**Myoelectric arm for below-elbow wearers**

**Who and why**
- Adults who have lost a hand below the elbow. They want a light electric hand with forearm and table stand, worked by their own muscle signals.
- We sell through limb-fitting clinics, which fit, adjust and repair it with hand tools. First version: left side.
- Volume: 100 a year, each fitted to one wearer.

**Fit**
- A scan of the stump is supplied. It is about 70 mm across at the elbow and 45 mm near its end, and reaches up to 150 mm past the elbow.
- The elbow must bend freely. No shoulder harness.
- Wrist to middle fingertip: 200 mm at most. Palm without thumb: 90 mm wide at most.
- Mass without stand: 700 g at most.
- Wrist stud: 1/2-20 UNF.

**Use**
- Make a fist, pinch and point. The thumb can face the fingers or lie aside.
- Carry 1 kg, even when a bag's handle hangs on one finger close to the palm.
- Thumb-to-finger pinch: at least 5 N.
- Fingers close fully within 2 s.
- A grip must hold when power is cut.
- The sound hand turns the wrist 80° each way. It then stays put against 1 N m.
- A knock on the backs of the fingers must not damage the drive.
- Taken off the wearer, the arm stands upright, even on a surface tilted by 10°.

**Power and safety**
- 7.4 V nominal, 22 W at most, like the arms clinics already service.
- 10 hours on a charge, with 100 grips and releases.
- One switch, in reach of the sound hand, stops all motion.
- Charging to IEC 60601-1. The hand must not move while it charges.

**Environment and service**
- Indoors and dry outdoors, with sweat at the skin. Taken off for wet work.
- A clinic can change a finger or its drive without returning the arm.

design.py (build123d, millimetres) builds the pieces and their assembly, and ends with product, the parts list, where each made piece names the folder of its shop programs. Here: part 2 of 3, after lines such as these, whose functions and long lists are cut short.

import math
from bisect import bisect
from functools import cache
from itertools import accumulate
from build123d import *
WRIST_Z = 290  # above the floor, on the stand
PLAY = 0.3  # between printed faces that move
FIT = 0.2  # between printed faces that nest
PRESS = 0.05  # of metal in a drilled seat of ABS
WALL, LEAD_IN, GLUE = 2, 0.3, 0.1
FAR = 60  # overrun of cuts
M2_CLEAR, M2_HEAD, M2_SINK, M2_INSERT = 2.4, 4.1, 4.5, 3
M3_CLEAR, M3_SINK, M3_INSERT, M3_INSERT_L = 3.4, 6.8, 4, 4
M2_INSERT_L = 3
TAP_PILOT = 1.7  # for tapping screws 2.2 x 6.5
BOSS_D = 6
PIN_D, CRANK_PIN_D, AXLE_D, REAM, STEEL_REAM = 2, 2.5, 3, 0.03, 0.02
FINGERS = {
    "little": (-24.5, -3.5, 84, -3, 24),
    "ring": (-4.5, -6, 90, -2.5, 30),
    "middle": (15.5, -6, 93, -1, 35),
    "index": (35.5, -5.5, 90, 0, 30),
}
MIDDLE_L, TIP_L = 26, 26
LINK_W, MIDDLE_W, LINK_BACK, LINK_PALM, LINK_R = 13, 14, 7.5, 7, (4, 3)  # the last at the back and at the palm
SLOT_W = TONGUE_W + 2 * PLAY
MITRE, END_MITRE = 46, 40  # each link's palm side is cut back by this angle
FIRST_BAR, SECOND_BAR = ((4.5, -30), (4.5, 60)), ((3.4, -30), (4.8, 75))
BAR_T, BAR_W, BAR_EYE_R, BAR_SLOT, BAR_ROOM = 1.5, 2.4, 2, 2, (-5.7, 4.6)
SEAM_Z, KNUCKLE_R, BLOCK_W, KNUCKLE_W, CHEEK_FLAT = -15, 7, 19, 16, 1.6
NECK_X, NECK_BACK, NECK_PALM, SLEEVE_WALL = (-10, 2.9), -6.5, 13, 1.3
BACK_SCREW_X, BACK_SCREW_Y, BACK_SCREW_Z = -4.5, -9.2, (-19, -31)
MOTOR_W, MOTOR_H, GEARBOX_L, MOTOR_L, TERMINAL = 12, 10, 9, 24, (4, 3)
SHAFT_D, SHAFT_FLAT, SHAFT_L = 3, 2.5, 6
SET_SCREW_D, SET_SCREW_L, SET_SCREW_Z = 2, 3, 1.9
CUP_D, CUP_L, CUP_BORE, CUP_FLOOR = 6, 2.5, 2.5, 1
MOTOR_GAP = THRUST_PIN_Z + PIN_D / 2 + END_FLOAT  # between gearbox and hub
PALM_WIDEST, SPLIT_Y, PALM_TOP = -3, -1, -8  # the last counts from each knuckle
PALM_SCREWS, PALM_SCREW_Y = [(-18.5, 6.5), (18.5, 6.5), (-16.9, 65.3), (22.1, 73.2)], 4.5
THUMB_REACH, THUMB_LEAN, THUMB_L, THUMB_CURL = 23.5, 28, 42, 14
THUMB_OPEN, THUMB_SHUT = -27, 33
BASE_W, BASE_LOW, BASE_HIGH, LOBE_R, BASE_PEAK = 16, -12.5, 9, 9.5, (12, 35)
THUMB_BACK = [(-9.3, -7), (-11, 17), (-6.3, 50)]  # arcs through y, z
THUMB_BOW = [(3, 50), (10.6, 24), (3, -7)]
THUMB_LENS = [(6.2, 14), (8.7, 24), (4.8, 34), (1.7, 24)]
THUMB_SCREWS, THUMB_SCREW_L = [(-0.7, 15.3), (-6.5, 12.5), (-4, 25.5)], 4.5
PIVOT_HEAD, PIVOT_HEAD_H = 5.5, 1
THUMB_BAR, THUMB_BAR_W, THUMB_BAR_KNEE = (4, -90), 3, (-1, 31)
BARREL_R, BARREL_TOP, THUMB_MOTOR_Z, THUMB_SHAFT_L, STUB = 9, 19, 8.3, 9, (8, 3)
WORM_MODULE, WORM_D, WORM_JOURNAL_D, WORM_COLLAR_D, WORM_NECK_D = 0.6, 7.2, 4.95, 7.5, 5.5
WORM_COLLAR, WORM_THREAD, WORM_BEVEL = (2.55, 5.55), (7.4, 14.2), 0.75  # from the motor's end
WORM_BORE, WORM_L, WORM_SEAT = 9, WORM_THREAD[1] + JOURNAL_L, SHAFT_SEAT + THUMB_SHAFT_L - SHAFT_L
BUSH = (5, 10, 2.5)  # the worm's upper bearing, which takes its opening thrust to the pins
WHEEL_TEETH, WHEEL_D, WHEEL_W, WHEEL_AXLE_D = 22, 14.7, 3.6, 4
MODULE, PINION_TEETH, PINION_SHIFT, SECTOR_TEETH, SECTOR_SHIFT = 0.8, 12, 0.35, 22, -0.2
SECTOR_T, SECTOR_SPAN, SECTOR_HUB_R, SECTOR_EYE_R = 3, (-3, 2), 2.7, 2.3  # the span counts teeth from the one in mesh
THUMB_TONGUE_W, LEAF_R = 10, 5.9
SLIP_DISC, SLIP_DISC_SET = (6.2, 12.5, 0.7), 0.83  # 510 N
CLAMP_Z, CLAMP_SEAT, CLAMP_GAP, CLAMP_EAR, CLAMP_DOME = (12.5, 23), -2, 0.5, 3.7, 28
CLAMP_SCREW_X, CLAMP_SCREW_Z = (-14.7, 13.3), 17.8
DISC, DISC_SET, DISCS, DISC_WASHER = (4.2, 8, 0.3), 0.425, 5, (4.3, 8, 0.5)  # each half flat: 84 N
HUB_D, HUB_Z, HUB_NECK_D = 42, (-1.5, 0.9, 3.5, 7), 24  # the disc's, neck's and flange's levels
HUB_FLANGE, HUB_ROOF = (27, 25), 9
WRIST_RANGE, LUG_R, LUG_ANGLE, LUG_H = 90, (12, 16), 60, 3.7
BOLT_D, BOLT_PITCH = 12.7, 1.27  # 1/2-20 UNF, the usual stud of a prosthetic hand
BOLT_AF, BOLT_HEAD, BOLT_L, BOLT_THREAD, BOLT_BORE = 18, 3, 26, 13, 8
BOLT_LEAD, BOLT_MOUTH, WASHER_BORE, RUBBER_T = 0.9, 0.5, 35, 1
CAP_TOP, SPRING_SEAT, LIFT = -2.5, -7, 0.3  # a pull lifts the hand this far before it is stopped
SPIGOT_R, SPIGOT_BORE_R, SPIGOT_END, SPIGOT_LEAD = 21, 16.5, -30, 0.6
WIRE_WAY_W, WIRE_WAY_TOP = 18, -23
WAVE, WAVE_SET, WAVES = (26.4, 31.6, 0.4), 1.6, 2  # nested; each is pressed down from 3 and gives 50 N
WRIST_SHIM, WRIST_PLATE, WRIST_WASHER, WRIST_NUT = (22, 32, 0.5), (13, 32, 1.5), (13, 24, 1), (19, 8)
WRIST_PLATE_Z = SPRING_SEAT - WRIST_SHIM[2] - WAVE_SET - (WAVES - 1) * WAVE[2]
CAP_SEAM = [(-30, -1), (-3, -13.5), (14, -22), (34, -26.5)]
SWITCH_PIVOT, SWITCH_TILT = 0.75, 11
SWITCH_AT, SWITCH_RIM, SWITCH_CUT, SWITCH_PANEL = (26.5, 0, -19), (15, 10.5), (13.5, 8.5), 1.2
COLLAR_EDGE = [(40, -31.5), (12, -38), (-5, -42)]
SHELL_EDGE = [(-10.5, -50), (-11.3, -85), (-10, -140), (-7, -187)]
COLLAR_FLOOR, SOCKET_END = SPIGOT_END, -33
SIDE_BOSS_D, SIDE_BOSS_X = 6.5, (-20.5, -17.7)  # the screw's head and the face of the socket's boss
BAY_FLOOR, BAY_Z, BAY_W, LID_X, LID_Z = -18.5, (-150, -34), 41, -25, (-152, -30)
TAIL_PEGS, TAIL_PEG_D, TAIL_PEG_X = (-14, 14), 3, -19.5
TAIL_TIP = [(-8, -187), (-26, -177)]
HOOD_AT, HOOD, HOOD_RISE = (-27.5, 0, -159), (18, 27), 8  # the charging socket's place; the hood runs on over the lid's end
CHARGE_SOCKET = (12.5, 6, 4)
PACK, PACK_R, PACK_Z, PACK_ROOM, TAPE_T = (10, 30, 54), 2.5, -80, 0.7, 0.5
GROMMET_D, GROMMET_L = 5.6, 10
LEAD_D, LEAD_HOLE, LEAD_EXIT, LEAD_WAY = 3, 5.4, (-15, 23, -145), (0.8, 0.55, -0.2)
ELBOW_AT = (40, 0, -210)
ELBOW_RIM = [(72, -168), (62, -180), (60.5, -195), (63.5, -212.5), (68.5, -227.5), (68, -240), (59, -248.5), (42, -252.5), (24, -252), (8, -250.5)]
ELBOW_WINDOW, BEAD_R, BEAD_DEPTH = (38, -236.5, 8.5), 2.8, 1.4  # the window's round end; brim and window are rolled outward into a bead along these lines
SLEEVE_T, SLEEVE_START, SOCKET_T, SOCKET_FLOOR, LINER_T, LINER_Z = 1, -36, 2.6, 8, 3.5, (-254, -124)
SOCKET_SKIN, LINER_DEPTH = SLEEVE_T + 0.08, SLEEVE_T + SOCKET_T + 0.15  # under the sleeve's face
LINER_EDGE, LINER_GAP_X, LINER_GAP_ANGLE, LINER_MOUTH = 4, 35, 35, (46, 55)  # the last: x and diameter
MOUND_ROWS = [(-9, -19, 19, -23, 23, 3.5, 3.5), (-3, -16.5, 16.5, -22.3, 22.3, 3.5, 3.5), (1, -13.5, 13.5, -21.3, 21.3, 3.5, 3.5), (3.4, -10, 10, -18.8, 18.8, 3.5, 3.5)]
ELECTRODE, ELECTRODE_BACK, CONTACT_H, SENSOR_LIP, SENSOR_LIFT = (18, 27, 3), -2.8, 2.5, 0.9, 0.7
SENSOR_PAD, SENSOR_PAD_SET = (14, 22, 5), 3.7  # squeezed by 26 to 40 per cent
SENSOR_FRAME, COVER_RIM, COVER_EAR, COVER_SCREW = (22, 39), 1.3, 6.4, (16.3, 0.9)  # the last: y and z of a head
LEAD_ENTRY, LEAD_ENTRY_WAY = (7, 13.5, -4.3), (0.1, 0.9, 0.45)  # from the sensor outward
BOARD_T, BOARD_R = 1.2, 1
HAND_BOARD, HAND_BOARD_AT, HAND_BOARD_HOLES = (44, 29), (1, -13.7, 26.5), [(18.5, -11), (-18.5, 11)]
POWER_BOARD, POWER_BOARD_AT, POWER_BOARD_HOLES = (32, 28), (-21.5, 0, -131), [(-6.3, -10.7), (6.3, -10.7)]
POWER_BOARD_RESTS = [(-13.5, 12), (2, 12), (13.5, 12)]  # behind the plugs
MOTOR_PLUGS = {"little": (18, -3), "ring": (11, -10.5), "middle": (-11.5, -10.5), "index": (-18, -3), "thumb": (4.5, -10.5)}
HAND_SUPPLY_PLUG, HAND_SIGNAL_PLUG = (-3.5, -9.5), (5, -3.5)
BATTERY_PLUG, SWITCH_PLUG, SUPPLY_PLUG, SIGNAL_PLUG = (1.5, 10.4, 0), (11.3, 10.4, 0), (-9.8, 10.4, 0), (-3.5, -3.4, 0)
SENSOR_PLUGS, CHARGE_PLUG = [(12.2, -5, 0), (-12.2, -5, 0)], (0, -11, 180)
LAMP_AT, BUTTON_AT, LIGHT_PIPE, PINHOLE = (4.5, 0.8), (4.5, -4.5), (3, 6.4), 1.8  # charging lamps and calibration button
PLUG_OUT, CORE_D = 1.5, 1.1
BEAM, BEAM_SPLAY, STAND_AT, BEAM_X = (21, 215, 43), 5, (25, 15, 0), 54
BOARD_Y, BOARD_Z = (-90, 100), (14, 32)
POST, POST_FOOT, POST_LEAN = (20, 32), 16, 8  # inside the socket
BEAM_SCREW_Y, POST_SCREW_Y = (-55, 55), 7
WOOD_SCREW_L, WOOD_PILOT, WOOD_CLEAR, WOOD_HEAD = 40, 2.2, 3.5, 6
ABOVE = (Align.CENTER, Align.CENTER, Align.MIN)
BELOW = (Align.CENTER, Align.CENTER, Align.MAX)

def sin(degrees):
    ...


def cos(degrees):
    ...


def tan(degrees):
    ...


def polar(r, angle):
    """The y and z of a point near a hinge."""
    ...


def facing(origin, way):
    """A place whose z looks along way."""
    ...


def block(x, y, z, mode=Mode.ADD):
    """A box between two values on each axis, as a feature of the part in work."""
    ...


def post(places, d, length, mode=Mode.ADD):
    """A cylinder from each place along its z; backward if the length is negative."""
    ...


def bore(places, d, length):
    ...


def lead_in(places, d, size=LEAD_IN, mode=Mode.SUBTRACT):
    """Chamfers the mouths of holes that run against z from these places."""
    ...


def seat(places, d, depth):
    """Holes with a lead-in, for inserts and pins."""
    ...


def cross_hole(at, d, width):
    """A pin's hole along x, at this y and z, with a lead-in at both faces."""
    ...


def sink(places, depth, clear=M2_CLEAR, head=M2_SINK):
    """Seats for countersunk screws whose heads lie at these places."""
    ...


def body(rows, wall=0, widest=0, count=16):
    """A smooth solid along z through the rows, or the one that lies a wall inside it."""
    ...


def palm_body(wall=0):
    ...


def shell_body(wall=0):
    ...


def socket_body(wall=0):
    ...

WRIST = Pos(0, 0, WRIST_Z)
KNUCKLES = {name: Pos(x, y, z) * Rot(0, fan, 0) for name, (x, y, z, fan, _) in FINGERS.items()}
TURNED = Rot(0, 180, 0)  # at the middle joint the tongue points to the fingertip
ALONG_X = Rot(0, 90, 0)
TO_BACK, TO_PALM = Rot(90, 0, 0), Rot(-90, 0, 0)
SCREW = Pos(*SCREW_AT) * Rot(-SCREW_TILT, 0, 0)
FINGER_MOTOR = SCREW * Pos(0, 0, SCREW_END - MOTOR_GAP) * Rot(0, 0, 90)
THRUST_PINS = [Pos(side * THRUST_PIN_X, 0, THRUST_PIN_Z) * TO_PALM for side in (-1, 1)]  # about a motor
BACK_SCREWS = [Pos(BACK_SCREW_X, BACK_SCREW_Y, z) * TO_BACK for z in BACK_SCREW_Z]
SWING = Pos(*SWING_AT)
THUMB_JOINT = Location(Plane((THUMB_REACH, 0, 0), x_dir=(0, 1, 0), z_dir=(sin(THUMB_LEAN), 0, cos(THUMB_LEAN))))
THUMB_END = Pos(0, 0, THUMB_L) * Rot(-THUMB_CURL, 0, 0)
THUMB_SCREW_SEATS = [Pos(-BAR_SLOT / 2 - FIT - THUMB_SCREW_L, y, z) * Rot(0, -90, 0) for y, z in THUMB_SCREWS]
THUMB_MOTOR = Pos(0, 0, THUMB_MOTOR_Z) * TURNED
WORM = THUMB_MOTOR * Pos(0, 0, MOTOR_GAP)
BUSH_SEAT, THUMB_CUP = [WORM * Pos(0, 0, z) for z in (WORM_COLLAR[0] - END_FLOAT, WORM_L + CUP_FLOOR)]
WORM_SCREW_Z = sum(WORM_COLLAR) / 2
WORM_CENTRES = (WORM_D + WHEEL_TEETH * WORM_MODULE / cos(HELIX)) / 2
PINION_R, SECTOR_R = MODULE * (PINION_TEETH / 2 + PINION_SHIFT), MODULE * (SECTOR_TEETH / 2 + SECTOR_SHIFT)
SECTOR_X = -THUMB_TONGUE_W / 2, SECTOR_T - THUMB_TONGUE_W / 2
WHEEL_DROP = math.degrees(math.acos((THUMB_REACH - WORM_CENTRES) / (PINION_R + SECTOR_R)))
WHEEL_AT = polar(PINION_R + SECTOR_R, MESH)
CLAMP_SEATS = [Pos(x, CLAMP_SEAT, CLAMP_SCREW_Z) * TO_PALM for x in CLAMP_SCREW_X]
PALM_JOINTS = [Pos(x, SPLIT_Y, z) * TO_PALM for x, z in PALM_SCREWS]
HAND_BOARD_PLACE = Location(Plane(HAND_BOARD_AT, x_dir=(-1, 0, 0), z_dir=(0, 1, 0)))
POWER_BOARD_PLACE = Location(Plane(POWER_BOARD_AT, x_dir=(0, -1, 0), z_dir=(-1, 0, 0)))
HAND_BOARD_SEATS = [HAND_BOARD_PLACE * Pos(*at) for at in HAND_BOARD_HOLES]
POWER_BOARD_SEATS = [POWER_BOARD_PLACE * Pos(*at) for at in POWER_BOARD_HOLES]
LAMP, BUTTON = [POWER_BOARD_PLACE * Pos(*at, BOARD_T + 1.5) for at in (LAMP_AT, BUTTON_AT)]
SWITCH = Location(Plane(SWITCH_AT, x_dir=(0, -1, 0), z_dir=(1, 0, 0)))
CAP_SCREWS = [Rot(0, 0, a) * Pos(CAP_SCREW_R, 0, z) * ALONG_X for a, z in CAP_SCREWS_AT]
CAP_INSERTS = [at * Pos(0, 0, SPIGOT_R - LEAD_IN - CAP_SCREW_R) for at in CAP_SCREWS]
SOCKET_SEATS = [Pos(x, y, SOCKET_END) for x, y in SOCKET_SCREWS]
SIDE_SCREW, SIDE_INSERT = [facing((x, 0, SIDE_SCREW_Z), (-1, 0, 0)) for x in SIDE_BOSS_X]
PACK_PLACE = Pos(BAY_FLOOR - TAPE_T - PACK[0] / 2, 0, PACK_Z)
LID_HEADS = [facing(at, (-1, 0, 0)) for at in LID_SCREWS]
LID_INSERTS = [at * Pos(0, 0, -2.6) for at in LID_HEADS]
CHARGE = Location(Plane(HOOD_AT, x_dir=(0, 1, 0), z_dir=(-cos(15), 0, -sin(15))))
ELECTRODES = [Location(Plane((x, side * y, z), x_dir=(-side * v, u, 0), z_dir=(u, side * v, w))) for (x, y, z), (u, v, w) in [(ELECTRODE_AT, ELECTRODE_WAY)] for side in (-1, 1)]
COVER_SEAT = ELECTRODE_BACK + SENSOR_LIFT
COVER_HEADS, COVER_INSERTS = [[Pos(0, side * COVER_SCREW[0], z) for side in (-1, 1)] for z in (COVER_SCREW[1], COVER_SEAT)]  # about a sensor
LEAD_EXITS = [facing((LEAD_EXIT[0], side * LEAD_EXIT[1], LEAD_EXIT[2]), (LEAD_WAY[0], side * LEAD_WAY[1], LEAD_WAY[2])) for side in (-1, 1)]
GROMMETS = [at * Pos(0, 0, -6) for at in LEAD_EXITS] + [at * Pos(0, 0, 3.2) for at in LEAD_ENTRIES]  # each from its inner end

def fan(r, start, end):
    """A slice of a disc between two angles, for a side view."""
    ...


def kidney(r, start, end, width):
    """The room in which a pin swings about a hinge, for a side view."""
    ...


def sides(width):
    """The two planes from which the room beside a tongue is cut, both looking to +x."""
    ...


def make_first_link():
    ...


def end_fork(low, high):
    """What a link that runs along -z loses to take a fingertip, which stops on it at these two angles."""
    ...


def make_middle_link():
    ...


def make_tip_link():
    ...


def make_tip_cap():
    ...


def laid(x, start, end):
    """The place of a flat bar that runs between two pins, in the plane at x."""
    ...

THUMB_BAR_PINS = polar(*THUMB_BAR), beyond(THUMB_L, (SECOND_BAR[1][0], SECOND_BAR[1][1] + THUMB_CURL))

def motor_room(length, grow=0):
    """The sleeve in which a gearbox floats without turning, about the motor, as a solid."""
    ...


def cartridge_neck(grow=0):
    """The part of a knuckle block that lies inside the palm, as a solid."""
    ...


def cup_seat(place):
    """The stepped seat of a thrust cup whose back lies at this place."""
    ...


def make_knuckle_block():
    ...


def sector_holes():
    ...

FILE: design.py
def make_thumb_base():
    side = THUMB_TONGUE_W / 2 + PLAY
    joint = Plane(THUMB_JOINT * Plane.YZ.location)
    with BuildPart() as base:
        with BuildSketch(Plane.XZ):
            rim = [(THUMB_REACH + r * sin(a), r * cos(a)) for r, a in ((LOBE_R, 164), (LOBE_R, 30), (BASE_PEAK[0], THUMB_LEAN - BASE_PEAK[1]))]
            Polygon((0, BASE_LOW), (14.5, BASE_LOW), *rim, (18.5, BASE_HIGH), (0, BASE_HIGH), align=None)
            with Locations((THUMB_REACH, 0)):
                Circle(LOBE_R)
        extrude(amount=BASE_W / 2, both=True)
        chamfer(base.edges().filter_by(GeomType.CIRCLE), 0.8)
        post([(0, 0, BASE_LOW - STUB[1])], STUB[0], STUB[1])
        chamfer(base.edges().sort_by(Axis.Z)[0], 2 * LEAD_IN)
        with BuildSketch(joint.offset(-side)):  # slot; its two flats stop the thumb
            add(fan(FAR, THUMB_OPEN - 90, THUMB_SHUT + 90 - END_MITRE))
        extrude(amount=2 * side, mode=Mode.SUBTRACT)
        post([(0, 0, BASE_LOW)], 2 * BARREL_R, BARREL_TOP - BASE_LOW)
        block((0, 7), (0, BARREL_R + PLAY), (BASE_LOW, BASE_HIGH))  # stops the swing in opposition
        with BuildSketch(joint.offset(-side)):  # room for the sector
            Circle(SECTOR_R + MODULE + PLAY)
            add(fan(FAR, 170, 270))
        extrude(amount=SECTOR_T + 2 * PLAY, mode=Mode.SUBTRACT)
        for r, start, end in ((LEAF_R, -side, side), (WHEEL_D / 2, SECTOR_X[1] - PLAY, WHEEL_W / 2 + SLIP_DISC_SET + PLAY)):
            with BuildSketch(joint.offset(start)):  # the way in of pinion and wheel
                SlotCenterPoint(Vector(WHEEL_AT) / 2, WHEEL_AT, 2 * (r + PLAY))
            extrude(amount=end - start, mode=Mode.SUBTRACT)
        with Locations(THUMB_JOINT):
            for at, d in (((0, 0), AXLE_D), (WHEEL_AT, WHEEL_AXLE_D), (polar(*THUMB_BAR), PIN_D)):
                cross_hole(at, d - REAM, BASE_W)
        floor = THUMB_CUP.position.Z + CUP_L
        bore([(0, 0, floor)], WORM_BORE, FAR)
        block((0, WORM_CENTRES), (-WORM_D / 2, WORM_D / 2), (floor, WORM.position.Z - WORM_COLLAR[1]), Mode.SUBTRACT)  # where worm and wheel meet
        cup_seat(THUMB_CUP)
        bore([BUSH_SEAT], BUSH[1] - PRESS, -FAR)
        add(motor_room(BARREL_TOP - THUMB_MOTOR_Z).moved(THUMB_MOTOR), mode=Mode.SUBTRACT)
        bore([THUMB_MOTOR * at * Pos(0, 0, -FAR / 2) for at in THRUST_PINS], PIN_D - REAM, FAR)
        bore([WORM * Pos(0, 0, WORM_SCREW_Z) * TO_PALM], M2_CLEAR, FAR)  # for the set screw and its key
    return base.part


def thumb_end_angle(flexion):
    """How far the bar has bent the thumb's end joint when the thumb stands at this angle."""
    (r, angle), length = SECOND_BAR[1], math.dist(*THUMB_BAR_PINS)
    y, z = polar(THUMB_BAR[0], THUMB_BAR[1] - flexion)
    far = math.hypot(y, z - THUMB_L)
    toward = math.degrees(math.atan2(y, z - THUMB_L)) % 360
    return toward - math.degrees(math.acos((far**2 + r**2 - length**2) / (2 * far * r))) - angle - THUMB_CURL


THUMB_END_RANGE = [thumb_end_angle(THUMB_OPEN), thumb_end_angle(THUMB_SHUT)]


def thumb_shoulders():
    """The side view of what the thumb loses beside its tongue, to clear the base's cheeks."""
    peak_r, peak_a = BASE_PEAK
    with BuildSketch() as cheeks:
        Circle(LOBE_R + PLAY)
        Rectangle(FAR, 6)
        Polygon((0, 0), *[polar(r + PLAY, a - THUMB_SHUT - 2) for r, a in ((peak_r, peak_a), (LOBE_R, THUMB_LEAN - 30))], align=None)
        add(fan(peak_r + PLAY, peak_a - THUMB_SHUT - 2, 90))
        Rectangle(FAR, LOBE_R + 1.5, align=(Align.MIN, Align.MIN))
    return cheeks.sketch


@cache
def thumb_body():
    with BuildPart() as thumb:
        with BuildSketch(Plane.YZ):
            with BuildLine():
                ThreePointArc(*THUMB_BACK)
                ThreePointArc(*THUMB_BOW)
                Line(THUMB_BACK[-1], THUMB_BOW[0])
                Line(THUMB_BOW[-1], THUMB_BACK[0])
            make_face()
        extrude(amount=MIDDLE_W / 2, both=True)
        fillet(thumb.edges().filter_by(GeomType.CIRCLE).group_by(Axis.Y)[0], 2.2)
        with BuildSketch(Plane.YZ):
            with BuildLine():
                ThreePointArc(*THUMB_LENS[:3])
                ThreePointArc(*THUMB_LENS[2:], THUMB_LENS[0])
            make_face()
            add(fan(16, 90 - END_MITRE, 270))
        extrude(amount=MIDDLE_W, both=True, mode=Mode.SUBTRACT)
        with BuildSketch(*sides(THUMB_TONGUE_W)):
            add(thumb_shoulders())
        extrude(amount=FAR, mode=Mode.SUBTRACT)
        add(end_fork(*THUMB_END_RANGE).moved(THUMB_END), mode=Mode.SUBTRACT)
        with Locations(THUMB_END):
            cross_hole((0, 0), PIN_D - REAM, MIDDLE_W)
    return thumb.part


def make_thumb_link():
    anchor_r, anchor_a = THUMB_BAR
    with BuildPart() as link:
        add(thumb_body())
        block((-FAR, -SLOT_W / 2), (-FAR, FAR), (-FAR, FAR), Mode.SUBTRACT)
        post([Pos(BAR_SLOT / 2, 0, 0) * ALONG_X], 2 * LEAF_R, (THUMB_TONGUE_W - BAR_SLOT) / 2)  # the leaf that runs on the pivot
        bore([Pos(BAR_SLOT / 2, 0, 0) * ALONG_X], 2 * (anchor_r + BAR_EYE_R + 2 * PLAY), -FAR)
        with BuildSketch(Plane.YZ.offset(SECTOR_X[1])):  # the sector's arm lies on this face
            add(thumb_shoulders())
        extrude(amount=-FAR, mode=Mode.SUBTRACT)
        with BuildSketch(Plane.YZ):  # the bar's anchor pin passes here
            add(kidney(anchor_r, anchor_a - THUMB_SHUT, anchor_a - THUMB_OPEN, PIN_D + 2 * FIT))
        extrude(amount=MIDDLE_W, both=True, mode=Mode.SUBTRACT)
        with BuildSketch(Plane.YZ):  # room for the bar, behind the bow's opening
            Polygon((-6.4, 0), (-1, 0), (0.6, 23), (5.3, 23), (5.3, THUMB_L), (-4.5, THUMB_L), (-6.4, 30), align=None)
        extrude(amount=BAR_SLOT / 2, both=True, mode=Mode.SUBTRACT)
        for at, d in sector_holes():
            cross_hole(at, d, THUMB_TONGUE_W)
        bore(THUMB_SCREW_SEATS, 1.3, -THUMB_SCREW_L - 1)
    return link.part


def make_thumb_cover():
    with BuildPart() as cover:
        add(thumb_body())
        block((-SLOT_W / 2, FAR), (-FAR, FAR), (-FAR, FAR), Mode.SUBTRACT)
        with BuildSketch(Plane.YZ):
            add(thumb_shoulders())
        extrude(amount=-FAR, mode=Mode.SUBTRACT)
        bore(THUMB_SCREW_SEATS, 1.9, -3)
        bore(THUMB_SCREW_SEATS, 3.5, 3)
    return cover.part


# Palm


def steps(z, y=(-FAR, FAR), half=10.3):
    """Takes off all that lies above z, counted from each knuckle."""
    for name, at in KNUCKLES.items():
        with Locations(at):
            block((-half, FAR if name == "index" else half), y, (z, FAR), Mode.SUBTRACT)


def hub_seat():
    """The pocket in both shells that traps the wrist hub."""
    bore([(0, 0, 0)], HUB_NECK_D + 2 * FIT, HUB_Z[2])
    with Locations((0, 0, HUB_Z[2])):
        Box(HUB_FLANGE[0] + FIT, HUB_FLANGE[1] + FIT, HUB_Z[3] - HUB_Z[2] + FIT, align=ABOVE, mode=Mode.SUBTRACT)
    bore([(0, 0, 0)], 14, HUB_ROOF + 1)


def cartridge_room():
    """Clears a shell for the four knuckle blocks and the motors that stand out of them."""
    with BuildPart() as tail:
        with BuildSketch():
            Circle(MOTOR_W / 2 + PLAY)
            Rectangle(MOTOR_W / 2 + PLAY, FAR, align=(Align.MIN, Align.CENTER))
            Rectangle(FAR, MOTOR_H + 2 * PLAY, mode=Mode.INTERSECT)
        extrude(amount=-MOTOR_L - PLAY)
    return [shape.moved(at) for at in KNUCKLES.values() for shape in (cartridge_neck(FIT), tail.part.moved(FINGER_MOTOR))]


def make_back_shell():
    with BuildPart() as room:
        add(palm_body(WALL))
        block((-FAR, FAR), (-FAR, FAR), (0, HUB_ROOF), Mode.SUBTRACT)
        for at in KNUCKLES.values():  # pads under the knuckle blocks
            with Locations(at):
                block((NECK_X[0] - 1, NECK_X[1] - 0.6), (-FAR, NECK_BACK + 0.5), (BACK_SCREW_Z[1] - 3.5, 0), Mode.SUBTRACT)
        bore([at * Pos(0, 0, 2) for at in PALM_JOINTS], BOSS_D, -FAR)
        bore(HAND_BOARD_SEATS, BOSS_D, -FAR)
        bore([HAND_BOARD_PLACE * Pos(x, -y) for x, y in HAND_BOARD_HOLES], 4, -FAR)  # rests under the free corners
    with BuildPart() as shell:
        add(palm_body())
        add(room.part, mode=Mode.SUBTRACT)
        block((-FAR, FAR), (SPLIT_Y, FAR), (0, 2 * FAR), Mode.SUBTRACT)
        steps(SEAM_Z - FIT)
        with Locations(KNUCKLES["little"]):
            block((-FAR, 0), (-FAR, FAR), (SEAM_Z - FIT, FAR), Mode.SUBTRACT)
        add(cartridge_room(), mode=Mode.SUBTRACT)
        hub_seat()
        sink([at * screw for at in KNUCKLES.values() for screw in BACK_SCREWS], 3)
        seat(PALM_JOINTS, M2_INSERT, 5.5)
        seat(HAND_BOARD_SEATS, M2_INSERT, M2_INSERT_L + 0.6)
    return shell.part


def thumb_recess(grow, z0, z1):
    """The corner of the palm in which the thumb base swings, about the swing axis, as a solid. Its two walls stop the swing."""
    with BuildPart() as recess:
        with BuildSketch(Plane.XY.offset(z0)):
            Circle(BARREL_R + PLAY + grow)
            Polygon((0, -BASE_W / 2 - grow), (FAR, -BASE_W / 2 - grow), (FAR, FAR), (-BARREL_R - PLAY - grow, FAR), (-BARREL_R - PLAY - grow, 0), align=None)
        extrude(amount=z1 - z0)
    return recess.part


def clamp_outline(grow=0):
    """The thumb clamp, seen from the palm."""
    (low, high), r = CLAMP_Z, BARREL_R + WALL + grow
    with BuildSketch(Plane.XZ) as outline:
        SlotCenterPoint((0, 0), (0, CLAMP_DOME), 2 * r)
        with Locations((0, low - grow)):
            Rectangle(FAR, FAR, align=(Align.CENTER, Align.MAX), mode=Mode.SUBTRACT)
        SlotCenterPoint((CLAMP_SCREW_X[1], (low + high) / 2), (CLAMP_SCREW_X[0], (low + high) / 2), high - low + 2 * grow)
    return outline.sketch


def dome(r, start):
    """A round-topped cylinder about the swing axis."""
    with BuildPart() as solid:
        post([Pos(0, 0, start) * Rot(0, 0, -90)], 2 * r, CLAMP_DOME - start)
        with Locations(Pos(0, 0, CLAMP_DOME) * Rot(0, 0, -90)):
            Sphere(r, arc_size1=0, align=None)
    return solid.part


def make_thumb_clamp():
    with BuildPart() as clamp:
        add(palm_body().moved(SWING.inverse()))
        add(dome(BARREL_R + WALL - FIT, 0))  # the mound over the motor
        post(CLAMP_SEATS, M3_SINK + 1, CLAMP_GAP + CLAMP_EAR)
        extrude(clamp_outline(), amount=FAR, both=True, mode=Mode.INTERSECT)
        block((-FAR, CLAMP_SCREW_X[1] + CLAMP_EAR + PLAY), (CLAMP_SEAT, FAR), (0, FAR), Mode.INTERSECT)
        block((-FAR, 0), (-FAR, CLAMP_SEAT + CLAMP_GAP), (0, FAR), Mode.SUBTRACT)  # the sprung ear stands clear of its seat
        block((-BARREL_R - FIT, BARREL_R + FIT), (-FAR, 0.5), (0, FAR), Mode.SUBTRACT)
        bore([(0, 0, 0)], 2 * BARREL_R, BARREL_TOP + FIT)
        bore([(0, 0, 0)], 2 * (BARREL_R - WALL), CLAMP_DOME)  # a lip holds the base down
        add(dome(BARREL_R, BARREL_TOP + FIT + WALL), mode=Mode.SUBTRACT)
        bore(CLAMP_SEATS, M3_CLEAR, FAR)
        for at, d in zip(CLAMP_SEATS, (DISC[1] + PLAY, BOSS_D)):
            bore([at * Pos(0, 0, CLAMP_GAP + CLAMP_EAR)], d, FAR)
    return clamp.part


def make_palm_shell():
    floor, (roof, top) = BASE_LOW - PLAY, CLAMP_Z
    with BuildPart() as room:
        add(palm_body(WALL))
        block((-FAR, FAR), (-FAR, FAR), (0, HUB_ROOF), Mode.SUBTRACT)
        steps(PALM_TOP - WALL)
        bore([at * Pos(0, 0, -2) for at in PALM_JOINTS], BOSS_D, FAR)
        add(thumb_recess(SLEEVE_WALL, floor - STUB[1] - WALL, BARREL_TOP).moved(SWING), mode=Mode.SUBTRACT)
        with Locations(SWING):  # seat of the thumb clamp
            block((CLAMP_SCREW_X[0] - 7.5, FAR), (CLAMP_SEAT - M3_INSERT_L - 1.5, FAR), (roof - WALL, top + WALL), Mode.SUBTRACT)
    with BuildPart() as shell:
        add(palm_body())
        add(room.part, mode=Mode.SUBTRACT)
        block((-FAR, FAR), (-FAR, SPLIT_Y), (0, 2 * FAR), Mode.SUBTRACT)
        steps(PALM_TOP)
        with Locations(KNUCKLES["little"]):
            block((-FAR, 0), (-FAR, FAR), (PALM_TOP, FAR), Mode.SUBTRACT)
        steps(SEAM_Z - FIT, (-FAR, NECK_PALM + PLAY), BLOCK_W / 2 + 0.8)
        add(cartridge_room(), mode=Mode.SUBTRACT)
        hub_seat()
        bore(PALM_JOINTS, M2_CLEAR, FAR)
        bore([at * Pos(0, 0, PALM_SCREW_Y - SPLIT_Y) for at in PALM_JOINTS], M2_HEAD, FAR)
        add(thumb_recess(0, floor, roof).moved(SWING), mode=Mode.SUBTRACT)
        seat([SWING * Pos(0, 0, floor)], STUB[0] + FIT, STUB[1])
        bore([SWING * Pos(0, 0, roof)], 2 * BARREL_R, top + WALL - roof)
        extrude(clamp_outline(FIT).moved(SWING * Pos(0, CLAMP_SEAT, 0)), amount=FAR, dir=(0, 1, 0), mode=Mode.SUBTRACT)
        seat([SWING * at for at in CLAMP_SEATS], M3_INSERT, M3_INSERT_L + 0.5)
    return shell.part


# Wrist


def stop_arc(grow, angle, z):
    """A piece of the ring on which the wrist's stop lug runs."""
    with BuildSketch(Plane.XY.offset(z)) as arc:
        Circle(LUG_R[1] + grow)
        Circle(LUG_R[0] - grow, mode=Mode.SUBTRACT)
        Polygon((0, 0), *[(FAR * cos(90 + angle * k / 4), FAR * sin(90 + angle * k / 4)) for k in range(-2, 3)], align=None, mode=Mode.INTERSECT)
    return arc.sketch


def make_wrist_hub():
    low, disc, neck, top = HUB_Z
    with BuildPart() as hub:
        post([(0, 0, low)], HUB_D, disc - low)
        post([(0, 0, disc)], HUB_NECK_D, neck - disc)
        with BuildSketch(Plane.XY.offset(neck)):
            RectangleRounded(*HUB_FLANGE, 2)
        extrude(amount=top - neck)
        extrude(stop_arc(0, LUG_ANGLE, low), amount=LUG_H, dir=(0, 0, -1))
        with BuildSketch(Plane.XY.offset(top)):
            RegularPolygon((BOLT_AF + FIT) / 2, 6, major_radius=False)
        extrude(amount=-BOLT_HEAD, mode=Mode.SUBTRACT)
        seat([(0, 0, top - BOLT_HEAD)], BOLT_D + FIT, FAR)
    return hub.part


def make_wrist_bolt():
    with BuildPart() as bolt:
        with BuildSketch():
            RegularPolygon(BOLT_AF / 2, 6, major_radius=False)
        extrude(amount=BOLT_HEAD)
        post([(0, 0, 0)], BOLT_D, -BOLT_L)
        chamfer(bolt.edges().sort_by(Axis.Z)[0], BOLT_LEAD)
        bore([(0, 0, BOLT_HEAD)], BOLT_BORE, -FAR)
        chamfer(bolt.edges().filter_by(GeomType.CIRCLE).filter_by(lambda e: e.radius < BOLT_BORE / 2 + 0.1), BOLT_MOUTH)
    return bolt.part


def ring(bore_d, d, t):
    with BuildPart() as washer:
        post([(0, 0, 0)], d, t)
        bore([(0, 0, 0)], bore_d, t)
    return washer.part


def make_wrist_friction_washer():
    return ring(WASHER_BORE, HUB_D, RUBBER_T)


@cache
def over_seam(drop=0):
    """All that lies above the slanted seam between wrist cap and collar."""
    with BuildPart() as over:
        with BuildSketch(Plane.XZ):
            with BuildLine():
                seam = [(x, z - drop) for x, z in CAP_SEAM]
                Spline(*seam)
                Polyline(seam[-1], (FAR, seam[-1][1]), (FAR, 5), (seam[0][0], 5), seam[0])
            make_face()
        extrude(amount=FAR, both=True)
    return over.part


def make_wrist_cap():
    with BuildPart() as cap:
        add(shell_body())
        add(over_seam(), mode=Mode.INTERSECT)
        post([(0, 0, CAP_TOP)], 2 * SPIGOT_R, SPIGOT_END + SPIGOT_LEAD - CAP_TOP)
        lead_in([(0, 0, SPIGOT_END + SPIGOT_LEAD)], 2 * (SPIGOT_R - SPIGOT_LEAD), SPIGOT_LEAD, Mode.ADD)
        post([(0, 0, CAP_TOP)], WASHER_BORE - 2 * FIT, RUBBER_T / 2)  # centres the friction washer
        bore([(0, 0, SPRING_SEAT)], 2 * SPIGOT_BORE_R, -FAR)
        post([(0, 0, SPRING_SEAT)], WRIST_SHIM[0] - 2 * FIT, WRIST_PLATE_Z + LIFT - SPRING_SEAT)  # centres the shim, and stops the pressure plate
        block((-FAR, 0), (-WIRE_WAY_W / 2, WIRE_WAY_W / 2), (-FAR, WIRE_WAY_TOP), Mode.SUBTRACT)
        seat([(0, 0, CAP_TOP + RUBBER_T / 2)], BOLT_D + FIT, FAR)
        extrude(stop_arc(0.4, LUG_ANGLE + 2 * WRIST_RANGE, 0), amount=LUG_H + 0.3 - HUB_Z[0], dir=(0, 0, -1), mode=Mode.SUBTRACT)
        with Locations(SWITCH):
            Box(SWITCH_RIM[0] + 1, SWITCH_RIM[1] + 0.5, 10, align=ABOVE, mode=Mode.SUBTRACT)
            Box(*SWITCH_CUT, 15, align=BELOW, mode=Mode.SUBTRACT)
            with Locations((0, 0, -SWITCH_PANEL)):
                Box(SWITCH_CUT[0] + 2.5, SWITCH_CUT[1], 14, align=BELOW, mode=Mode.SUBTRACT)
        seat([at * Pos(0, 0, LEAD_IN) for at in CAP_INSERTS], M3_INSERT, SPIGOT_R - SPIGOT_BORE_R + 1)
    return cap.part


# Forearm


@cache
def side_body():
    """Collar, side shell, lid and tail as one solid."""
    with BuildPart() as side:
        add(shell_body())
        with BuildSketch(Plane.XZ):
            with BuildLine():
                collar = Spline(*COLLAR_EDGE)
                edge = Spline(*SHELL_EDGE)
                Spline(collar @ 1, edge @ 0, tangents=(collar % 1, edge % 0))
                Polyline(SHELL_EDGE[-1], (FAR, SHELL_EDGE[-1][1]), (FAR, COLLAR_EDGE[0][1]), COLLAR_EDGE[0])
            make_face()
        extrude(amount=FAR, both=True, mode=Mode.SUBTRACT)
        add(socket_body(-FIT), mode=Mode.SUBTRACT)
    return side.part


@cache
def bay():
    """The room for battery and power board."""
    with BuildPart() as room:
        add(shell_body(WALL))
        block((-FAR, BAY_FLOOR), (-BAY_W / 2, BAY_W / 2), BAY_Z, Mode.INTERSECT)
    return room.part

def make_collar():
    with BuildPart() as collar:
        add(side_body())
        add(over_seam(FIT), mode=Mode.SUBTRACT)
        block((-FAR, FAR), (-FAR, FAR), (LID_Z[0] - FAR, LID_Z[0]), Mode.SUBTRACT)
        block((-FAR, LID_X), (-FAR, FAR), LID_Z, Mode.SUBTRACT)
        add(bay(), mode=Mode.SUBTRACT)
        extrude(section(bay(), Plane.YZ.offset(LID_X + 1), mode=Mode.PRIVATE), amount=2, dir=(-1, 0, 0), mode=Mode.SUBTRACT)  # a blunt rim
        bore([(0, 0, 0)], 2 * SPIGOT_R + FIT, COLLAR_FLOOR)
        with BuildSketch(Plane.XZ):  # wires from the wrist to the bay
            Polygon((-12, WIRE_WAY_TOP - 0.5), (-12, COLLAR_FLOOR), (BAY_FLOOR, COLLAR_FLOOR - 3), (BAY_FLOOR, -40), (-27, -40), (-26, WIRE_WAY_TOP - 0.5), align=None)
        extrude(amount=WIRE_WAY_W / 2, both=True, mode=Mode.SUBTRACT)
        for at in LID_INSERTS:
            post([at], BOSS_D, at.position.X - BAY_FLOOR - 0.5)
        post(POWER_BOARD_SEATS, BOSS_D - 0.5, POWER_BOARD_AT[0] - BAY_FLOOR - 0.5)
        post([POWER_BOARD_PLACE * Pos(*at) for at in POWER_BOARD_RESTS], 3, POWER_BOARD_AT[0] - BAY_FLOOR - 0.5)
        seat(LID_INSERTS, M2_INSERT, 4.2)
        bore(POWER_BOARD_SEATS, TAP_PILOT, -8)
        sink(CAP_SCREWS, 5, M3_CLEAR, M3_SINK)
        bore(SOCKET_SEATS, M3_CLEAR, 4)
        with Locations(SIDE_SCREW):  # a boss in the bay, hollow for the socket's boss
            Cone(SIDE_BOSS_D / 2 + 3, SIDE_BOSS_D / 2 + 0.5, BAY_FLOOR - SIDE_BOSS_X[0] + 0.3, align=BELOW)
        with Locations(SIDE_INSERT):
            Cone(SIDE_BOSS_D / 2 + FIT + 2, SIDE_BOSS_D / 2 + FIT, 2, align=BELOW, mode=Mode.SUBTRACT)
        sink([SIDE_SCREW], 4)
        bore([at * Pos(0, 0, -8) for at in LEAD_EXITS], LEAD_HOLE, 20)
        x, y, z = LEAD_EXIT
        bore([facing((x, side * (y + 0.5), z), (0, side, 0)) for side in (-1, 1)], LEAD_HOLE + 1.3, 4)  # blunts the edge that the lead passes
        seat([Pos(TAIL_PEG_X, y, LID_Z[0]) * TURNED for y in TAIL_PEGS], TAIL_PEG_D + 2 * PLAY, 2.5)
        block((-FAR, -20.5), (-2, 2), (LID_Z[0], BAY_Z[0]), Mode.SUBTRACT)  # charging lead
    return collar.part


def hood():
    with BuildPart() as raised:
        with BuildSketch(Plane(CHARGE)):
            with Locations((0, -HOOD_RISE)):
                RectangleRounded(*HOOD, 3)
        extrude(amount=-6)
    return raised.part


def make_battery_lid():
    with BuildPart() as room:
        add(bay())
        with BuildSketch(Plane(PACK_PLACE)):  # clears the pack's edges
            RectangleRounded(PACK[0] + 2 * PACK_ROOM, PACK[1] + 2 * PACK_ROOM, PACK_R + PACK_ROOM)
        extrude(amount=PACK[2] / 2 + 2 * PACK_ROOM, both=True)
        bore(LID_INSERTS, BOSS_D, 10)
    with BuildPart() as lid:
        add(shell_body())
        add(hood())
        block((-FAR, LID_X), (-FAR, FAR), (LID_Z[0] + FIT, LID_Z[1] - FIT), Mode.INTERSECT)
        rim = section(shell_body(), Plane.YZ.offset(LID_X - 0.5), mode=Mode.PRIVATE)
        extrude(rim, amount=15, both=True, mode=Mode.INTERSECT)  # a blunt rim
        add(room.part, mode=Mode.SUBTRACT)
        bore(LID_INSERTS, BOSS_D + 2 * FIT, -10)
        sink(LID_HEADS, 3)
        bore([LAMP], LIGHT_PIPE[0] + FIT, FAR)
        bore([BUTTON], PINHOLE, FAR)
    return lid.part


def make_tail():
    with BuildPart() as tail:
        add(side_body())
        with BuildSketch(Plane.XZ):
            Polygon(*TAIL_TIP, (TAIL_TIP[1][0], -200), (TAIL_TIP[0][0], -200), align=None)
        extrude(amount=FAR, both=True, mode=Mode.SUBTRACT)
        add(hood())
        block((-FAR, FAR), (-FAR, FAR), (LID_Z[0] - FAR, LID_Z[0] - GLUE), Mode.INTERSECT)
        post([Pos(TAIL_PEG_X, y, LID_Z[0] - GLUE) for y in TAIL_PEGS], TAIL_PEG_D, 1.5)
        with BuildSketch(Plane(CHARGE)):
            SlotOverall(CHARGE_SOCKET[0] + FIT, CHARGE_SOCKET[1] + FIT)
        extrude(amount=-CHARGE_SOCKET[2], mode=Mode.SUBTRACT)
        block((LID_X, -20.5), (-2, 2), (HOOD_AT[2], LID_Z[0]), Mode.SUBTRACT)
    return tail.part


@cache
def elbow_cut():
    """The elbow's opening and the window over its point."""
    x, z, r = ELBOW_WINDOW
    with BuildPart() as cut:
        with BuildSketch(Plane.XZ):
            with BuildLine():
                Spline(*ELBOW_RIM)
                Polyline(ELBOW_RIM[-1], (ELBOW_RIM[-1][0], -270), (2 * FAR, -270), (2 * FAR, ELBOW_RIM[0][1]), ELBOW_RIM[0])
            make_face()
            SlotCenterPoint((0, z), (x, z), 2 * r)
        extrude(amount=FAR, both=True)
    return cut.part


@cache
def rim_lines():
    """The two closed lines round the brim and round the window."""
    with BuildPart() as core:
        add(socket_body(BEAD_DEPTH))
        add(elbow_cut(), mode=Mode.SUBTRACT)
    cut_faces = [face for face in core.faces() if face.geom_type != GeomType.BSPLINE and face.center().Z < SLEEVE_START]
    edges = [edge for face in cut_faces for edge in face.edges()]
    return Wire.combine([edge for edge in edges if edges.count(edge) == 1], tol=0.01)


def bead(line, r, count=24):
    """A ring of round section along a closed line, lofted in two halves."""
    points = [line @ ((k + 0.5) / (2 * count)) for k in range(2 * count)]
    ways = [(after - before).normalized() for before, after in zip(points[-1:] + points, points[1:] + points[:1])]
    rings = [Wire.make_circle(r, Plane(at, x_dir=way.cross((at - Vector(ELBOW_AT)).cross(way)), z_dir=way)) for at, way in zip(points, ways)]
    halves = [Solid.make_loft(run) for run in (rings[: count + 1], rings[count:] + rings[:1])]
    return Solid(Shell([half.faces().sort_by(SortBy.AREA)[-1] for half in halves]))


@cache
def beads(r=BEAD_R):
    return [bead(line, r) for line in rim_lines()]


@cache
def mound(wall=0):
    """What the sleeve shows of a sensor's housing, or the solid that lies a wall under it."""
    return body([(z - wall, x0 + wall, x1 - wall, y0 + wall, y1 - wall, *n) for z, x0, x1, y0, y1, *n in MOUND_ROWS], count=8)


def cover_outline(grow=0):
    w, h, _ = ELECTRODE
    with BuildSketch(Plane.XY.offset(COVER_SEAT)) as outline:
        RectangleRounded(w + 2 * (COVER_RIM + grow), h + 2 * (COVER_RIM + grow), 2 + grow)
        SlotCenterPoint((0, 0), (0, COVER_SCREW[0]), COVER_EAR + 2 * grow)
    return outline.sketch


def make_sensor_cover():
    with BuildPart() as cover:
        add(mound(SOCKET_SKIN))
        extrude(cover_outline(), amount=FAR, mode=Mode.INTERSECT)
        with Locations((0, 0, ELECTRODE_BACK)):
            Box(SENSOR_PAD[0] + 1, SENSOR_PAD[1] + 1, SENSOR_PAD_SET, align=ABOVE, mode=Mode.SUBTRACT)
        sink(COVER_HEADS, 4)
    return cover.part


def make_socket():
    (w, h, t), lip = ELECTRODE, ELECTRODE_BACK - ELECTRODE[2]
    with BuildPart() as room:
        add(socket_body(SOCKET_SKIN + SOCKET_T))
        block((-FAR, FAR), (-FAR, FAR), (SOCKET_END - SOCKET_FLOOR, 0), Mode.SUBTRACT)
    with BuildPart() as wall:
        add(socket_body(SOCKET_SKIN))
        add([mound(SOCKET_SKIN).moved(at) for at in ELECTRODES])
        add(room.part, mode=Mode.SUBTRACT)
        add(beads(BEAD_R - FIT), mode=Mode.SUBTRACT)  # trims it at brim and window
    with BuildPart() as frame:  # round a sensor; it stays under the liner's face
        with BuildSketch(Plane.XY.offset(lip - SENSOR_LIP)):
            RectangleRounded(*SENSOR_FRAME, 4)
        extrude(amount=t + SENSOR_LIP)
        fillet(frame.edges().group_by(Axis.Z)[0], SENSOR_LIP)
    with BuildPart() as pocket:
        extrude(cover_outline(FIT), amount=10)
        with Locations((0, 0, lip)):
            Box(w + 2 * PLAY, h + 2 * PLAY, 2 * t, align=ABOVE)
            Box(w - 3, h - 3, t, align=BELOW)
    with BuildPart() as socket:
        add(wall.solids().sort_by(SortBy.VOLUME)[-1])
        add(beads())
        seat(SOCKET_SEATS, M3_INSERT, M3_INSERT_L + 2)
        post([SIDE_INSERT], SIDE_BOSS_D, -3.5)  # stands outward, so that the wall stays smooth on the stump
        seat([SIDE_INSERT], M2_INSERT, M2_INSERT_L + 0.7)
        add([frame.part.moved(at) for at in ELECTRODES])
        add([pocket.part.moved(at) for at in ELECTRODES], mode=Mode.SUBTRACT)
        seat([at * bush for at in ELECTRODES for bush in COVER_INSERTS], M2_INSERT, M2_INSERT_L + 0.7)
        bore([at * Pos(0, 0, -FIT) for at in GROMMETS[2:]], LEAD_HOLE, 2 * GROMMET_L)
        for side, at in zip((1, -1), ELECTRODES):  # the lead and its plug pass here
            with Locations(at * Pos(side * LEAD_ENTRY[0], h / 2, lip)):
                Box(LEAD_HOLE + FIT, 8, t + SENSOR_LIFT + FIT, align=ABOVE, mode=Mode.SUBTRACT)
    return socket.part


def liner_pad(side):
    with BuildPart() as pad:
        add(socket_body(LINER_DEPTH))
        add(socket_body(LINER_DEPTH + LINER_T), mode=Mode.SUBTRACT)
        block((-FAR, 2 * FAR), (LINER_EDGE * side, FAR * side), LINER_Z, Mode.INTERSECT)
        add(elbow_cut(), mode=Mode.SUBTRACT)  # it covers wing and strap up to their beads
        with BuildSketch():  # leaves the bend of the elbow free
            Polygon((LINER_GAP_X, 0), *[(LINER_GAP_X + FAR, way * FAR * tan(LINER_GAP_ANGLE)) for way in (-1, 1)], align=None)
        extrude(amount=LINER_Z[0] - 1, mode=Mode.SUBTRACT)
        bore([(LINER_MOUTH[0], 0, ELBOW_WINDOW[1])], LINER_MOUTH[1], -FAR)  # blunts its edge along the strap
        with Locations(*ELECTRODES):
            Box(SENSOR_FRAME[0] + 1, SENSOR_FRAME[1] + 1, 16, align=BELOW, mode=Mode.SUBTRACT)
    return pad.part


def make_back_liner_pad():
    return liner_pad(-1)


def make_front_liner_pad():
    return liner_pad(1)


# Boards, bare


def bare_board(size, holes):
    with BuildPart() as board:
        with BuildSketch():
            RectangleRounded(*size, BOARD_R)
            with Locations(*holes):
                Circle(M2_CLEAR / 2, mode=Mode.SUBTRACT)
        extrude(amount=BOARD_T)
    return board.part


def make_hand_board():
    return bare_board(HAND_BOARD, HAND_BOARD_HOLES)


def make_power_board():
    return bare_board(POWER_BOARD, POWER_BOARD_HOLES)


# Stand

BEAMS = [Pos(side * BEAM_X, 0, 0) * Rot(0, 0, side * BEAM_SPLAY) for side in (-1, 1)]
BEAM_SEATS = [Pos(BEAM[0] / 2, y, sum(BOARD_Z) / 2) * ALONG_X for y in BEAM_SCREW_Y]
BOARD_HALF = [BEAM_X - BEAM[0] / 2 / cos(BEAM_SPLAY) - y * tan(BEAM_SPLAY) for y in BOARD_Y]
BEAM_SCREWS = [beam * Pos(side * BEAM[0] / 2, y, sum(BOARD_Z) / 2) * Rot(0, side * 90, 0) for side, beam in zip((-1, 1), BEAMS) for y in BEAM_SCREW_Y]
POST_SCREWS = [Pos(POST_FOOT - 2, y - STAND_AT[1], BOARD_Z[0]) * Rot(180, 0, 0) for y in (-POST_SCREW_Y, POST_SCREW_Y)]
POST_PLACE = Pos(POST_FOOT, -STAND_AT[1], BOARD_Z[1]) * Rot(0, -POST_LEAN, 0) * Rot(0, 0, -90)
POST_H = WRIST_Z + SOCKET_END - SOCKET_FLOOR - BOARD_Z[1]


def wood_sink(places):
    """Holes for countersunk wood screws of 3 mm."""
    bore(places, WOOD_CLEAR, -FAR)
    lead_in(places, WOOD_CLEAR, (WOOD_HEAD - WOOD_CLEAR) / 2)


def make_stand_beam():
    with BuildPart() as beam:
        Box(*BEAM, align=ABOVE)
        wood_sink(BEAM_SEATS)
    return beam.part


def make_stand_board():
    (near, far), (wide, narrow) = BOARD_Y, BOARD_HALF
    with BuildPart() as board:
        with BuildSketch(Plane.XY.offset(BOARD_Z[0])):
            Polygon((-wide, near), (wide, near), (narrow, far), (-narrow, far), align=None)
        extrude(amount=BOARD_Z[1] - BOARD_Z[0])
        bore(BEAM_SCREWS, WOOD_PILOT, -WOOD_SCREW_L)
        wood_sink(POST_SCREWS)
    return board.part


def make_stand_post():
    w, d = POST
    with BuildPart() as upright:
        with BuildSketch(Plane.YZ):
            end = POST_H / cos(POST_LEAN)
            skew = w / 2 * tan(POST_LEAN)
            Polygon((-w / 2, skew), (w / 2, -skew), (w / 2, end - skew), (-w / 2, end + skew), align=None)
        extrude(amount=d / 2, both=True)
        bore([POST_PLACE.inverse() * at for at in POST_SCREWS], WOOD_PILOT, -WOOD_SCREW_L)
    return upright.part


# Bought parts


def socket_screw(d, length, head_d, head_h, key):
    with BuildPart() as screw:
        post([(0, 0, 0)], head_d, head_h)
        chamfer(screw.edges().sort_by(Axis.Z)[-1], head_h / 10)
        post([(0, 0, 0)], d, -length)
        with BuildSketch(Plane.XY.offset(head_h)):
            RegularPolygon(key / 2, 6, major_radius=False)
        extrude(amount=-0.55 * head_h, mode=Mode.SUBTRACT)
    return screw.part


def sunk_screw(d, length, head_d, key, point=0):
    with BuildPart() as screw:
        with BuildSketch(Plane.XZ):
            Polygon((0, 0), (0, -length), (0.1 if point else d / 2 - 0.2, -length), (d / 2, (point or 0.2) - length), (d / 2, (d - head_d) / 2), (head_d / 2, 0), align=None)
        revolve(axis=Axis.Z)
        with BuildSketch():
            RegularPolygon(key / 2, 6, major_radius=False)
        extrude(amount=-0.44 * d, mode=Mode.SUBTRACT)
    return screw.part


def tapping_screw(d, length, head_d, head_h):
    with BuildPart() as screw:
        with BuildSketch(Plane.XZ):
            Polygon((0, head_h), (0, -length), (0.2, -length), (d / 2, 0.8 * d - length), (d / 2, 0), (head_d / 2, 0), (head_d / 2, 0.58 * head_h), (head_d / 3, head_h), align=None)
        revolve(axis=Axis.Z)
        with Locations(*[Pos(0, 0, head_h) * Rot(0, 0, a) for a in (0, 90)]):
            Box(head_d / 2, d / 5, head_h / 2, align=BELOW, mode=Mode.SUBTRACT)
    return screw.part


def set_screw():
    with BuildPart() as screw:
        post([(0, 0, 0)], SET_SCREW_D, -SET_SCREW_L)
        chamfer(screw.edges().sort_by(Axis.Z)[0], 0.24)
        with BuildSketch():
            RegularPolygon(0.45, 6, major_radius=False)
        extrude(amount=-1.2, mode=Mode.SUBTRACT)
    return screw.part


def dowel(d, length):
    with BuildPart() as pin:
        post([(0, 0, 0)], d, length)
        chamfer(pin.edges().filter_by(GeomType.CIRCLE), d / 10)
    return pin.part


def button_screw(length):
    with BuildPart() as screw:
        with BuildSketch(Plane.XZ):
            Polygon((0, 1.65), (0, -length), (1.15, -length), (1.5, 0.35 - length), (1.5, 0), (2.85, 0), (2.85, 0.25), (2.3, 1), (1.2, 1.65), align=None)
        revolve(axis=Axis.Z)
        with BuildSketch(Plane.XY.offset(1.65)):
            RegularPolygon(1, 6, major_radius=False)
        extrude(amount=-1.05, mode=Mode.SUBTRACT)
    return screw.part


def o_ring(bore_d, cord):
    with BuildPart() as rubber:
        Torus((bore_d + cord) / 2, cord / 2)
    return rubber.part


def disc_spring(size, height):
    """As it is pressed."""
    inner, outer, t = size
    with BuildPart() as disc:
        with BuildSketch(Plane.XZ):
            Polygon((outer / 2, 0), (outer / 2, t), (inner / 2, height), (inner / 2, height - t), align=None)
        revolve(axis=Axis.Z)
    return disc.part


def wave_washer():
    """As it is pressed, with three waves."""
    inner, outer, t = WAVE
    rims = [Edge.make_spline([(d / 2 * cos(a), d / 2 * sin(a), (WAVE_SET - t) / 2 * (1 + cos(3 * a))) for a in range(0, 360, 10)], periodic=True) for d in (inner, outer)]
    with BuildPart() as washer:
        extrude(Face.make_surface_from_curves(*rims), amount=t, dir=(0, 0, 1))
    return washer.part


def pivot_pin():
    with BuildPart() as pin:
        post([(0, 0, 0)], AXLE_D, -BASE_W)
        post([(0, 0, 0)], PIVOT_HEAD, PIVOT_HEAD_H)
        chamfer(pin.edges().sort_by(Axis.Z)[0], 0.3)
        chamfer(pin.edges().sort_by(Axis.Z)[-1], 0.3)
    return pin.part


def insert(d, length):
    with BuildPart() as bush:
        post([(0, 0, 0)], d + 1, -length)
        bore([(0, 0, 0)], d, -length)
    return bush.part


def lock_nut(d, flats, height):
    with BuildPart() as nut:
        with BuildSketch():
            RegularPolygon(flats / 2, 6, major_radius=False)
        extrude(amount=0.6 * height)
        post([(0, 0, 0)], 0.95 * flats, height)
        bore([(0, 0, 0)], d, height)
    return nut.part


def thin_nut(d, flats, height):
    with BuildPart() as nut:
        with BuildSketch():
            RegularPolygon(flats / 2, 6, major_radius=False)
            Circle(d / 2, mode=Mode.SUBTRACT)
        extrude(amount=height)
    return nut.part


def gear_motor():
    with BuildPart() as motor:
        Box(MOTOR_W, MOTOR_H, 1.5, align=BELOW)  # plates of the gearbox, its posts and a middle gear
        with Locations((0, 0, 1 - GEARBOX_L)):
            Box(MOTOR_W, MOTOR_H, 1, align=BELOW)
        post([(side * (MOTOR_W / 2 - 1.1), side * (1.1 - MOTOR_H / 2), -0.5) for side in (-1, 1)], 2, 1 - GEARBOX_L)
        post([(-1.8, -1.8, 0.8 - GEARBOX_L)], 5.8, 3.2)
        post([(0, 0, 0)], 4, 0.8)
        bore([(0, 0, 2)], SHAFT_D + 0.06, -4)
        bore([(-4.5, 0, 0), (4.5, 0, 0)], 1.6, -2)
        with BuildSketch(Plane.XY.offset(-GEARBOX_L)):
            Circle(MOTOR_W / 2)
            Rectangle(MOTOR_W + 1, MOTOR_H, mode=Mode.INTERSECT)
        extrude(amount=GEARBOX_L - MOTOR_L)
        post([(0, 0, -MOTOR_L)], 5, -1)
        with Locations(*[(side * TERMINAL[0], 0, -MOTOR_L) for side in (-1, 1)]):
            Box(0.4, 1.8, TERMINAL[1], align=BELOW)
    return motor.part


def gear_motor_shaft(length=SHAFT_L):
    with BuildPart() as shaft:
        post([(0, 0, -4.5)], SHAFT_D - 0.03, length + 4.5)
        block((-SHAFT_D, SHAFT_D), (SHAFT_FLAT - SHAFT_D / 2, SHAFT_D), (1, length), Mode.SUBTRACT)
        with BuildSketch(Plane.XY.offset(-4.5)):
            Circle(3.3)
            with PolarLocations(3.5, 22):
                Rectangle(0.9, 0.5)  # the last gear
        extrude(amount=2.8)
    return shaft.part


def switch_housing():
    (long, wide), (cut_l, cut_w) = SWITCH_RIM, SWITCH_CUT
    with BuildPart() as housing:
        Box(long, wide, 1.5, align=ABOVE)
        fillet(housing.edges().filter_by(Axis.Z), 1)
        Box(cut_l - 0.3, cut_w - 0.3, 10.5, align=BELOW)
        with BuildSketch(Plane.XZ):  # snap wedges
            end = cut_l / 2 - 0.2
            Polygon((end, -0.8), (end, -6.8), (end + 0.75, -2.4), align=None)
            mirror(about=Plane.YZ)
        extrude(amount=1.9, both=True)
        with Locations((0, 0, -4)):
            Box(cut_l - 2.3, cut_w - 1.7, long, align=ABOVE, mode=Mode.SUBTRACT)
        with Locations((0, 0, SWITCH_PIVOT)):
            Cylinder(0.65, cut_w - 0.8, rotation=(90, 0, 0), mode=Mode.SUBTRACT)
        with Locations((0, 0, -10.5), (5, 0, -10.5)):
            Box(0.8, 2.8, 6, align=BELOW)  # tabs
    return housing.part


def switch_rocker():
    r, top = SWITCH_CUT[0] / 2 - 1.3, 1.05
    with BuildPart() as rocker:
        with BuildSketch(Plane.XZ):
            Circle(r)
            Polygon((0, top), (-r, top + r * tan(SWITCH_TILT)), (-r, -2), (r, -2), (r, top + r * tan(SWITCH_TILT)), align=None, mode=Mode.INTERSECT)
        extrude(amount=SWITCH_CUT[1] / 2 - 1, both=True)
        Cylinder(0.6, SWITCH_CUT[1] - 0.9, rotation=(90, 0, 0))
    return rocker.part


def battery_pack():
    with BuildPart() as pack:
        Box(*PACK)
        fillet(pack.edges().filter_by(Axis.Z), PACK_R)
    return pack.part


def make_battery_tape():
    with BuildPart() as tape:
        Box(PACK[1] - 8, PACK[2] - 10, TAPE_T, align=ABOVE)
    return tape.part


def make_sensor_pad():
    with BuildPart() as pad:
        Box(*SENSOR_PAD, align=ABOVE)
    return pad.part


def electrode():
    w, h, t = ELECTRODE
    with BuildPart() as sensor:
        Box(w, h, t, align=BELOW)
        fillet(sensor.edges().filter_by(Axis.Z), 2)
        with Locations(*[(0, y, -t) for y in (-8, 0, 8)]):  # steel contacts
            Box(w - 6, 4, CONTACT_H, align=BELOW)
    return sensor.part


def plug(series, pins, upright=False):
    """A keyed board socket with its plug in it; the wires leave upward or along y."""
    pitch, margin, depth, height = series
    wide = (pins - 1) * pitch + margin
    with BuildPart() as pair:
        if upright:
            Box(wide, height, depth, align=ABOVE)
            Box(wide - 1, height - 1, depth + PLUG_OUT, align=ABOVE)
        else:
            Box(wide, depth, height, align=ABOVE)
            block((0.5 - wide / 2, wide / 2 - 0.5), (0, depth / 2 + PLUG_OUT), (0.5, height - 0.5))
    return pair.part


def sleeve():
    """A knitted tube, as it lies when pulled over the socket and trimmed behind its beads."""
    with BuildPart() as tube:
        add(socket_body())
        add([mound().moved(at) for at in ELECTRODES])
        add(socket_body(SLEEVE_T), mode=Mode.SUBTRACT)
        add([mound(SLEEVE_T).moved(at) for at in ELECTRODES], mode=Mode.SUBTRACT)
        block((-FAR, FAR), (-FAR, FAR), (SLEEVE_START, 0), Mode.SUBTRACT)
        add(beads(BEAD_R + GLUE), mode=Mode.SUBTRACT)
        bore(GROMMETS[2:], GROMMET_D, 2 * GROMMET_L)
        bore([SIDE_SCREW], SIDE_BOSS_D + FIT, -7)
    return tube.solids().sort_by(SortBy.VOLUME)[-1]


def charge_socket():
    with BuildPart() as socket:
        with BuildSketch():
            SlotOverall(*CHARGE_SOCKET[:2])
        extrude(amount=-CHARGE_SOCKET[2])
        bore([(-2, 1.9, 0), (2, -1.9, 0)], 1.2, -0.3)  # off the middle line, where common plugs have their pins
    return socket.part


if __name__ == "__main__":
    knuckles = [WRIST * at for at in KNUCKLES.values()]
    lengths = [finger[4] for finger in FINGERS.values()]
    middles = [at * Pos(0, 0, length) for at, length in zip(knuckles, lengths)]
    ends = [at * Pos(0, 0, MIDDLE_L) for at in middles]
    swing = WRIST * SWING
    thumb = swing * THUMB_JOINT
    tips = ends + [thumb * THUMB_END]
    screws = [at * SCREW for at in knuckles]
    motors = [at * FINGER_MOTOR for at in knuckles] + [swing * THUMB_MOTOR]
    pinion, wheel = [thumb * laid(0, WHEEL_AT, (0, 0)) * Rot(0, 0, turn) for turn in (180 / PINION_TEETH, 180 + WHEEL_DROP)]  # a gap toward the sector, a tooth toward the worm
    hubs = [at * Pos(0, 0, MOTOR_GAP) for at in motors]
    sensors = [WRIST * at for at in ELECTRODES]
    clamp_heads = [swing * at * Pos(0, 0, CLAMP_GAP + CLAMP_EAR) for at in CLAMP_SEATS]
    discs = [clamp_heads[0] * Pos(0, 0, DISC_WASHER[2] + (k + k % 2) * DISC_SET) * Rot(180 * k, 0, 0) for k in range(DISCS)]
    on_board = Pos(0, 0, BOARD_T)
    *motor_plugs, hand_supply_plug, hand_signal_plug = [WRIST * HAND_BOARD_PLACE * on_board * Pos(*at) for at in (*MOTOR_PLUGS.values(), HAND_SUPPLY_PLUG, HAND_SIGNAL_PLUG)]
    battery_plug, switch_plug, supply_plug, signal_plug, charge_plug, *sensor_plugs = [
        WRIST * POWER_BOARD_PLACE * on_board * Pos(x, y) * Rot(0, 0, turn) for x, y, turn in (BATTERY_PLUG, SWITCH_PLUG, SUPPLY_PLUG, SIGNAL_PLUG, CHARGE_PLUG, *SENSOR_PLUGS)
    ]

    def across(place, at, length):
        """Centres a pin in a link."""
        return place * Pos(-length / 2, *at) * ALONG_X

    first, middle, tip, cap, knuckle_block = make_first_link(), make_middle_link(), make_tip_link(), make_tip_cap(), make_knuckle_block()
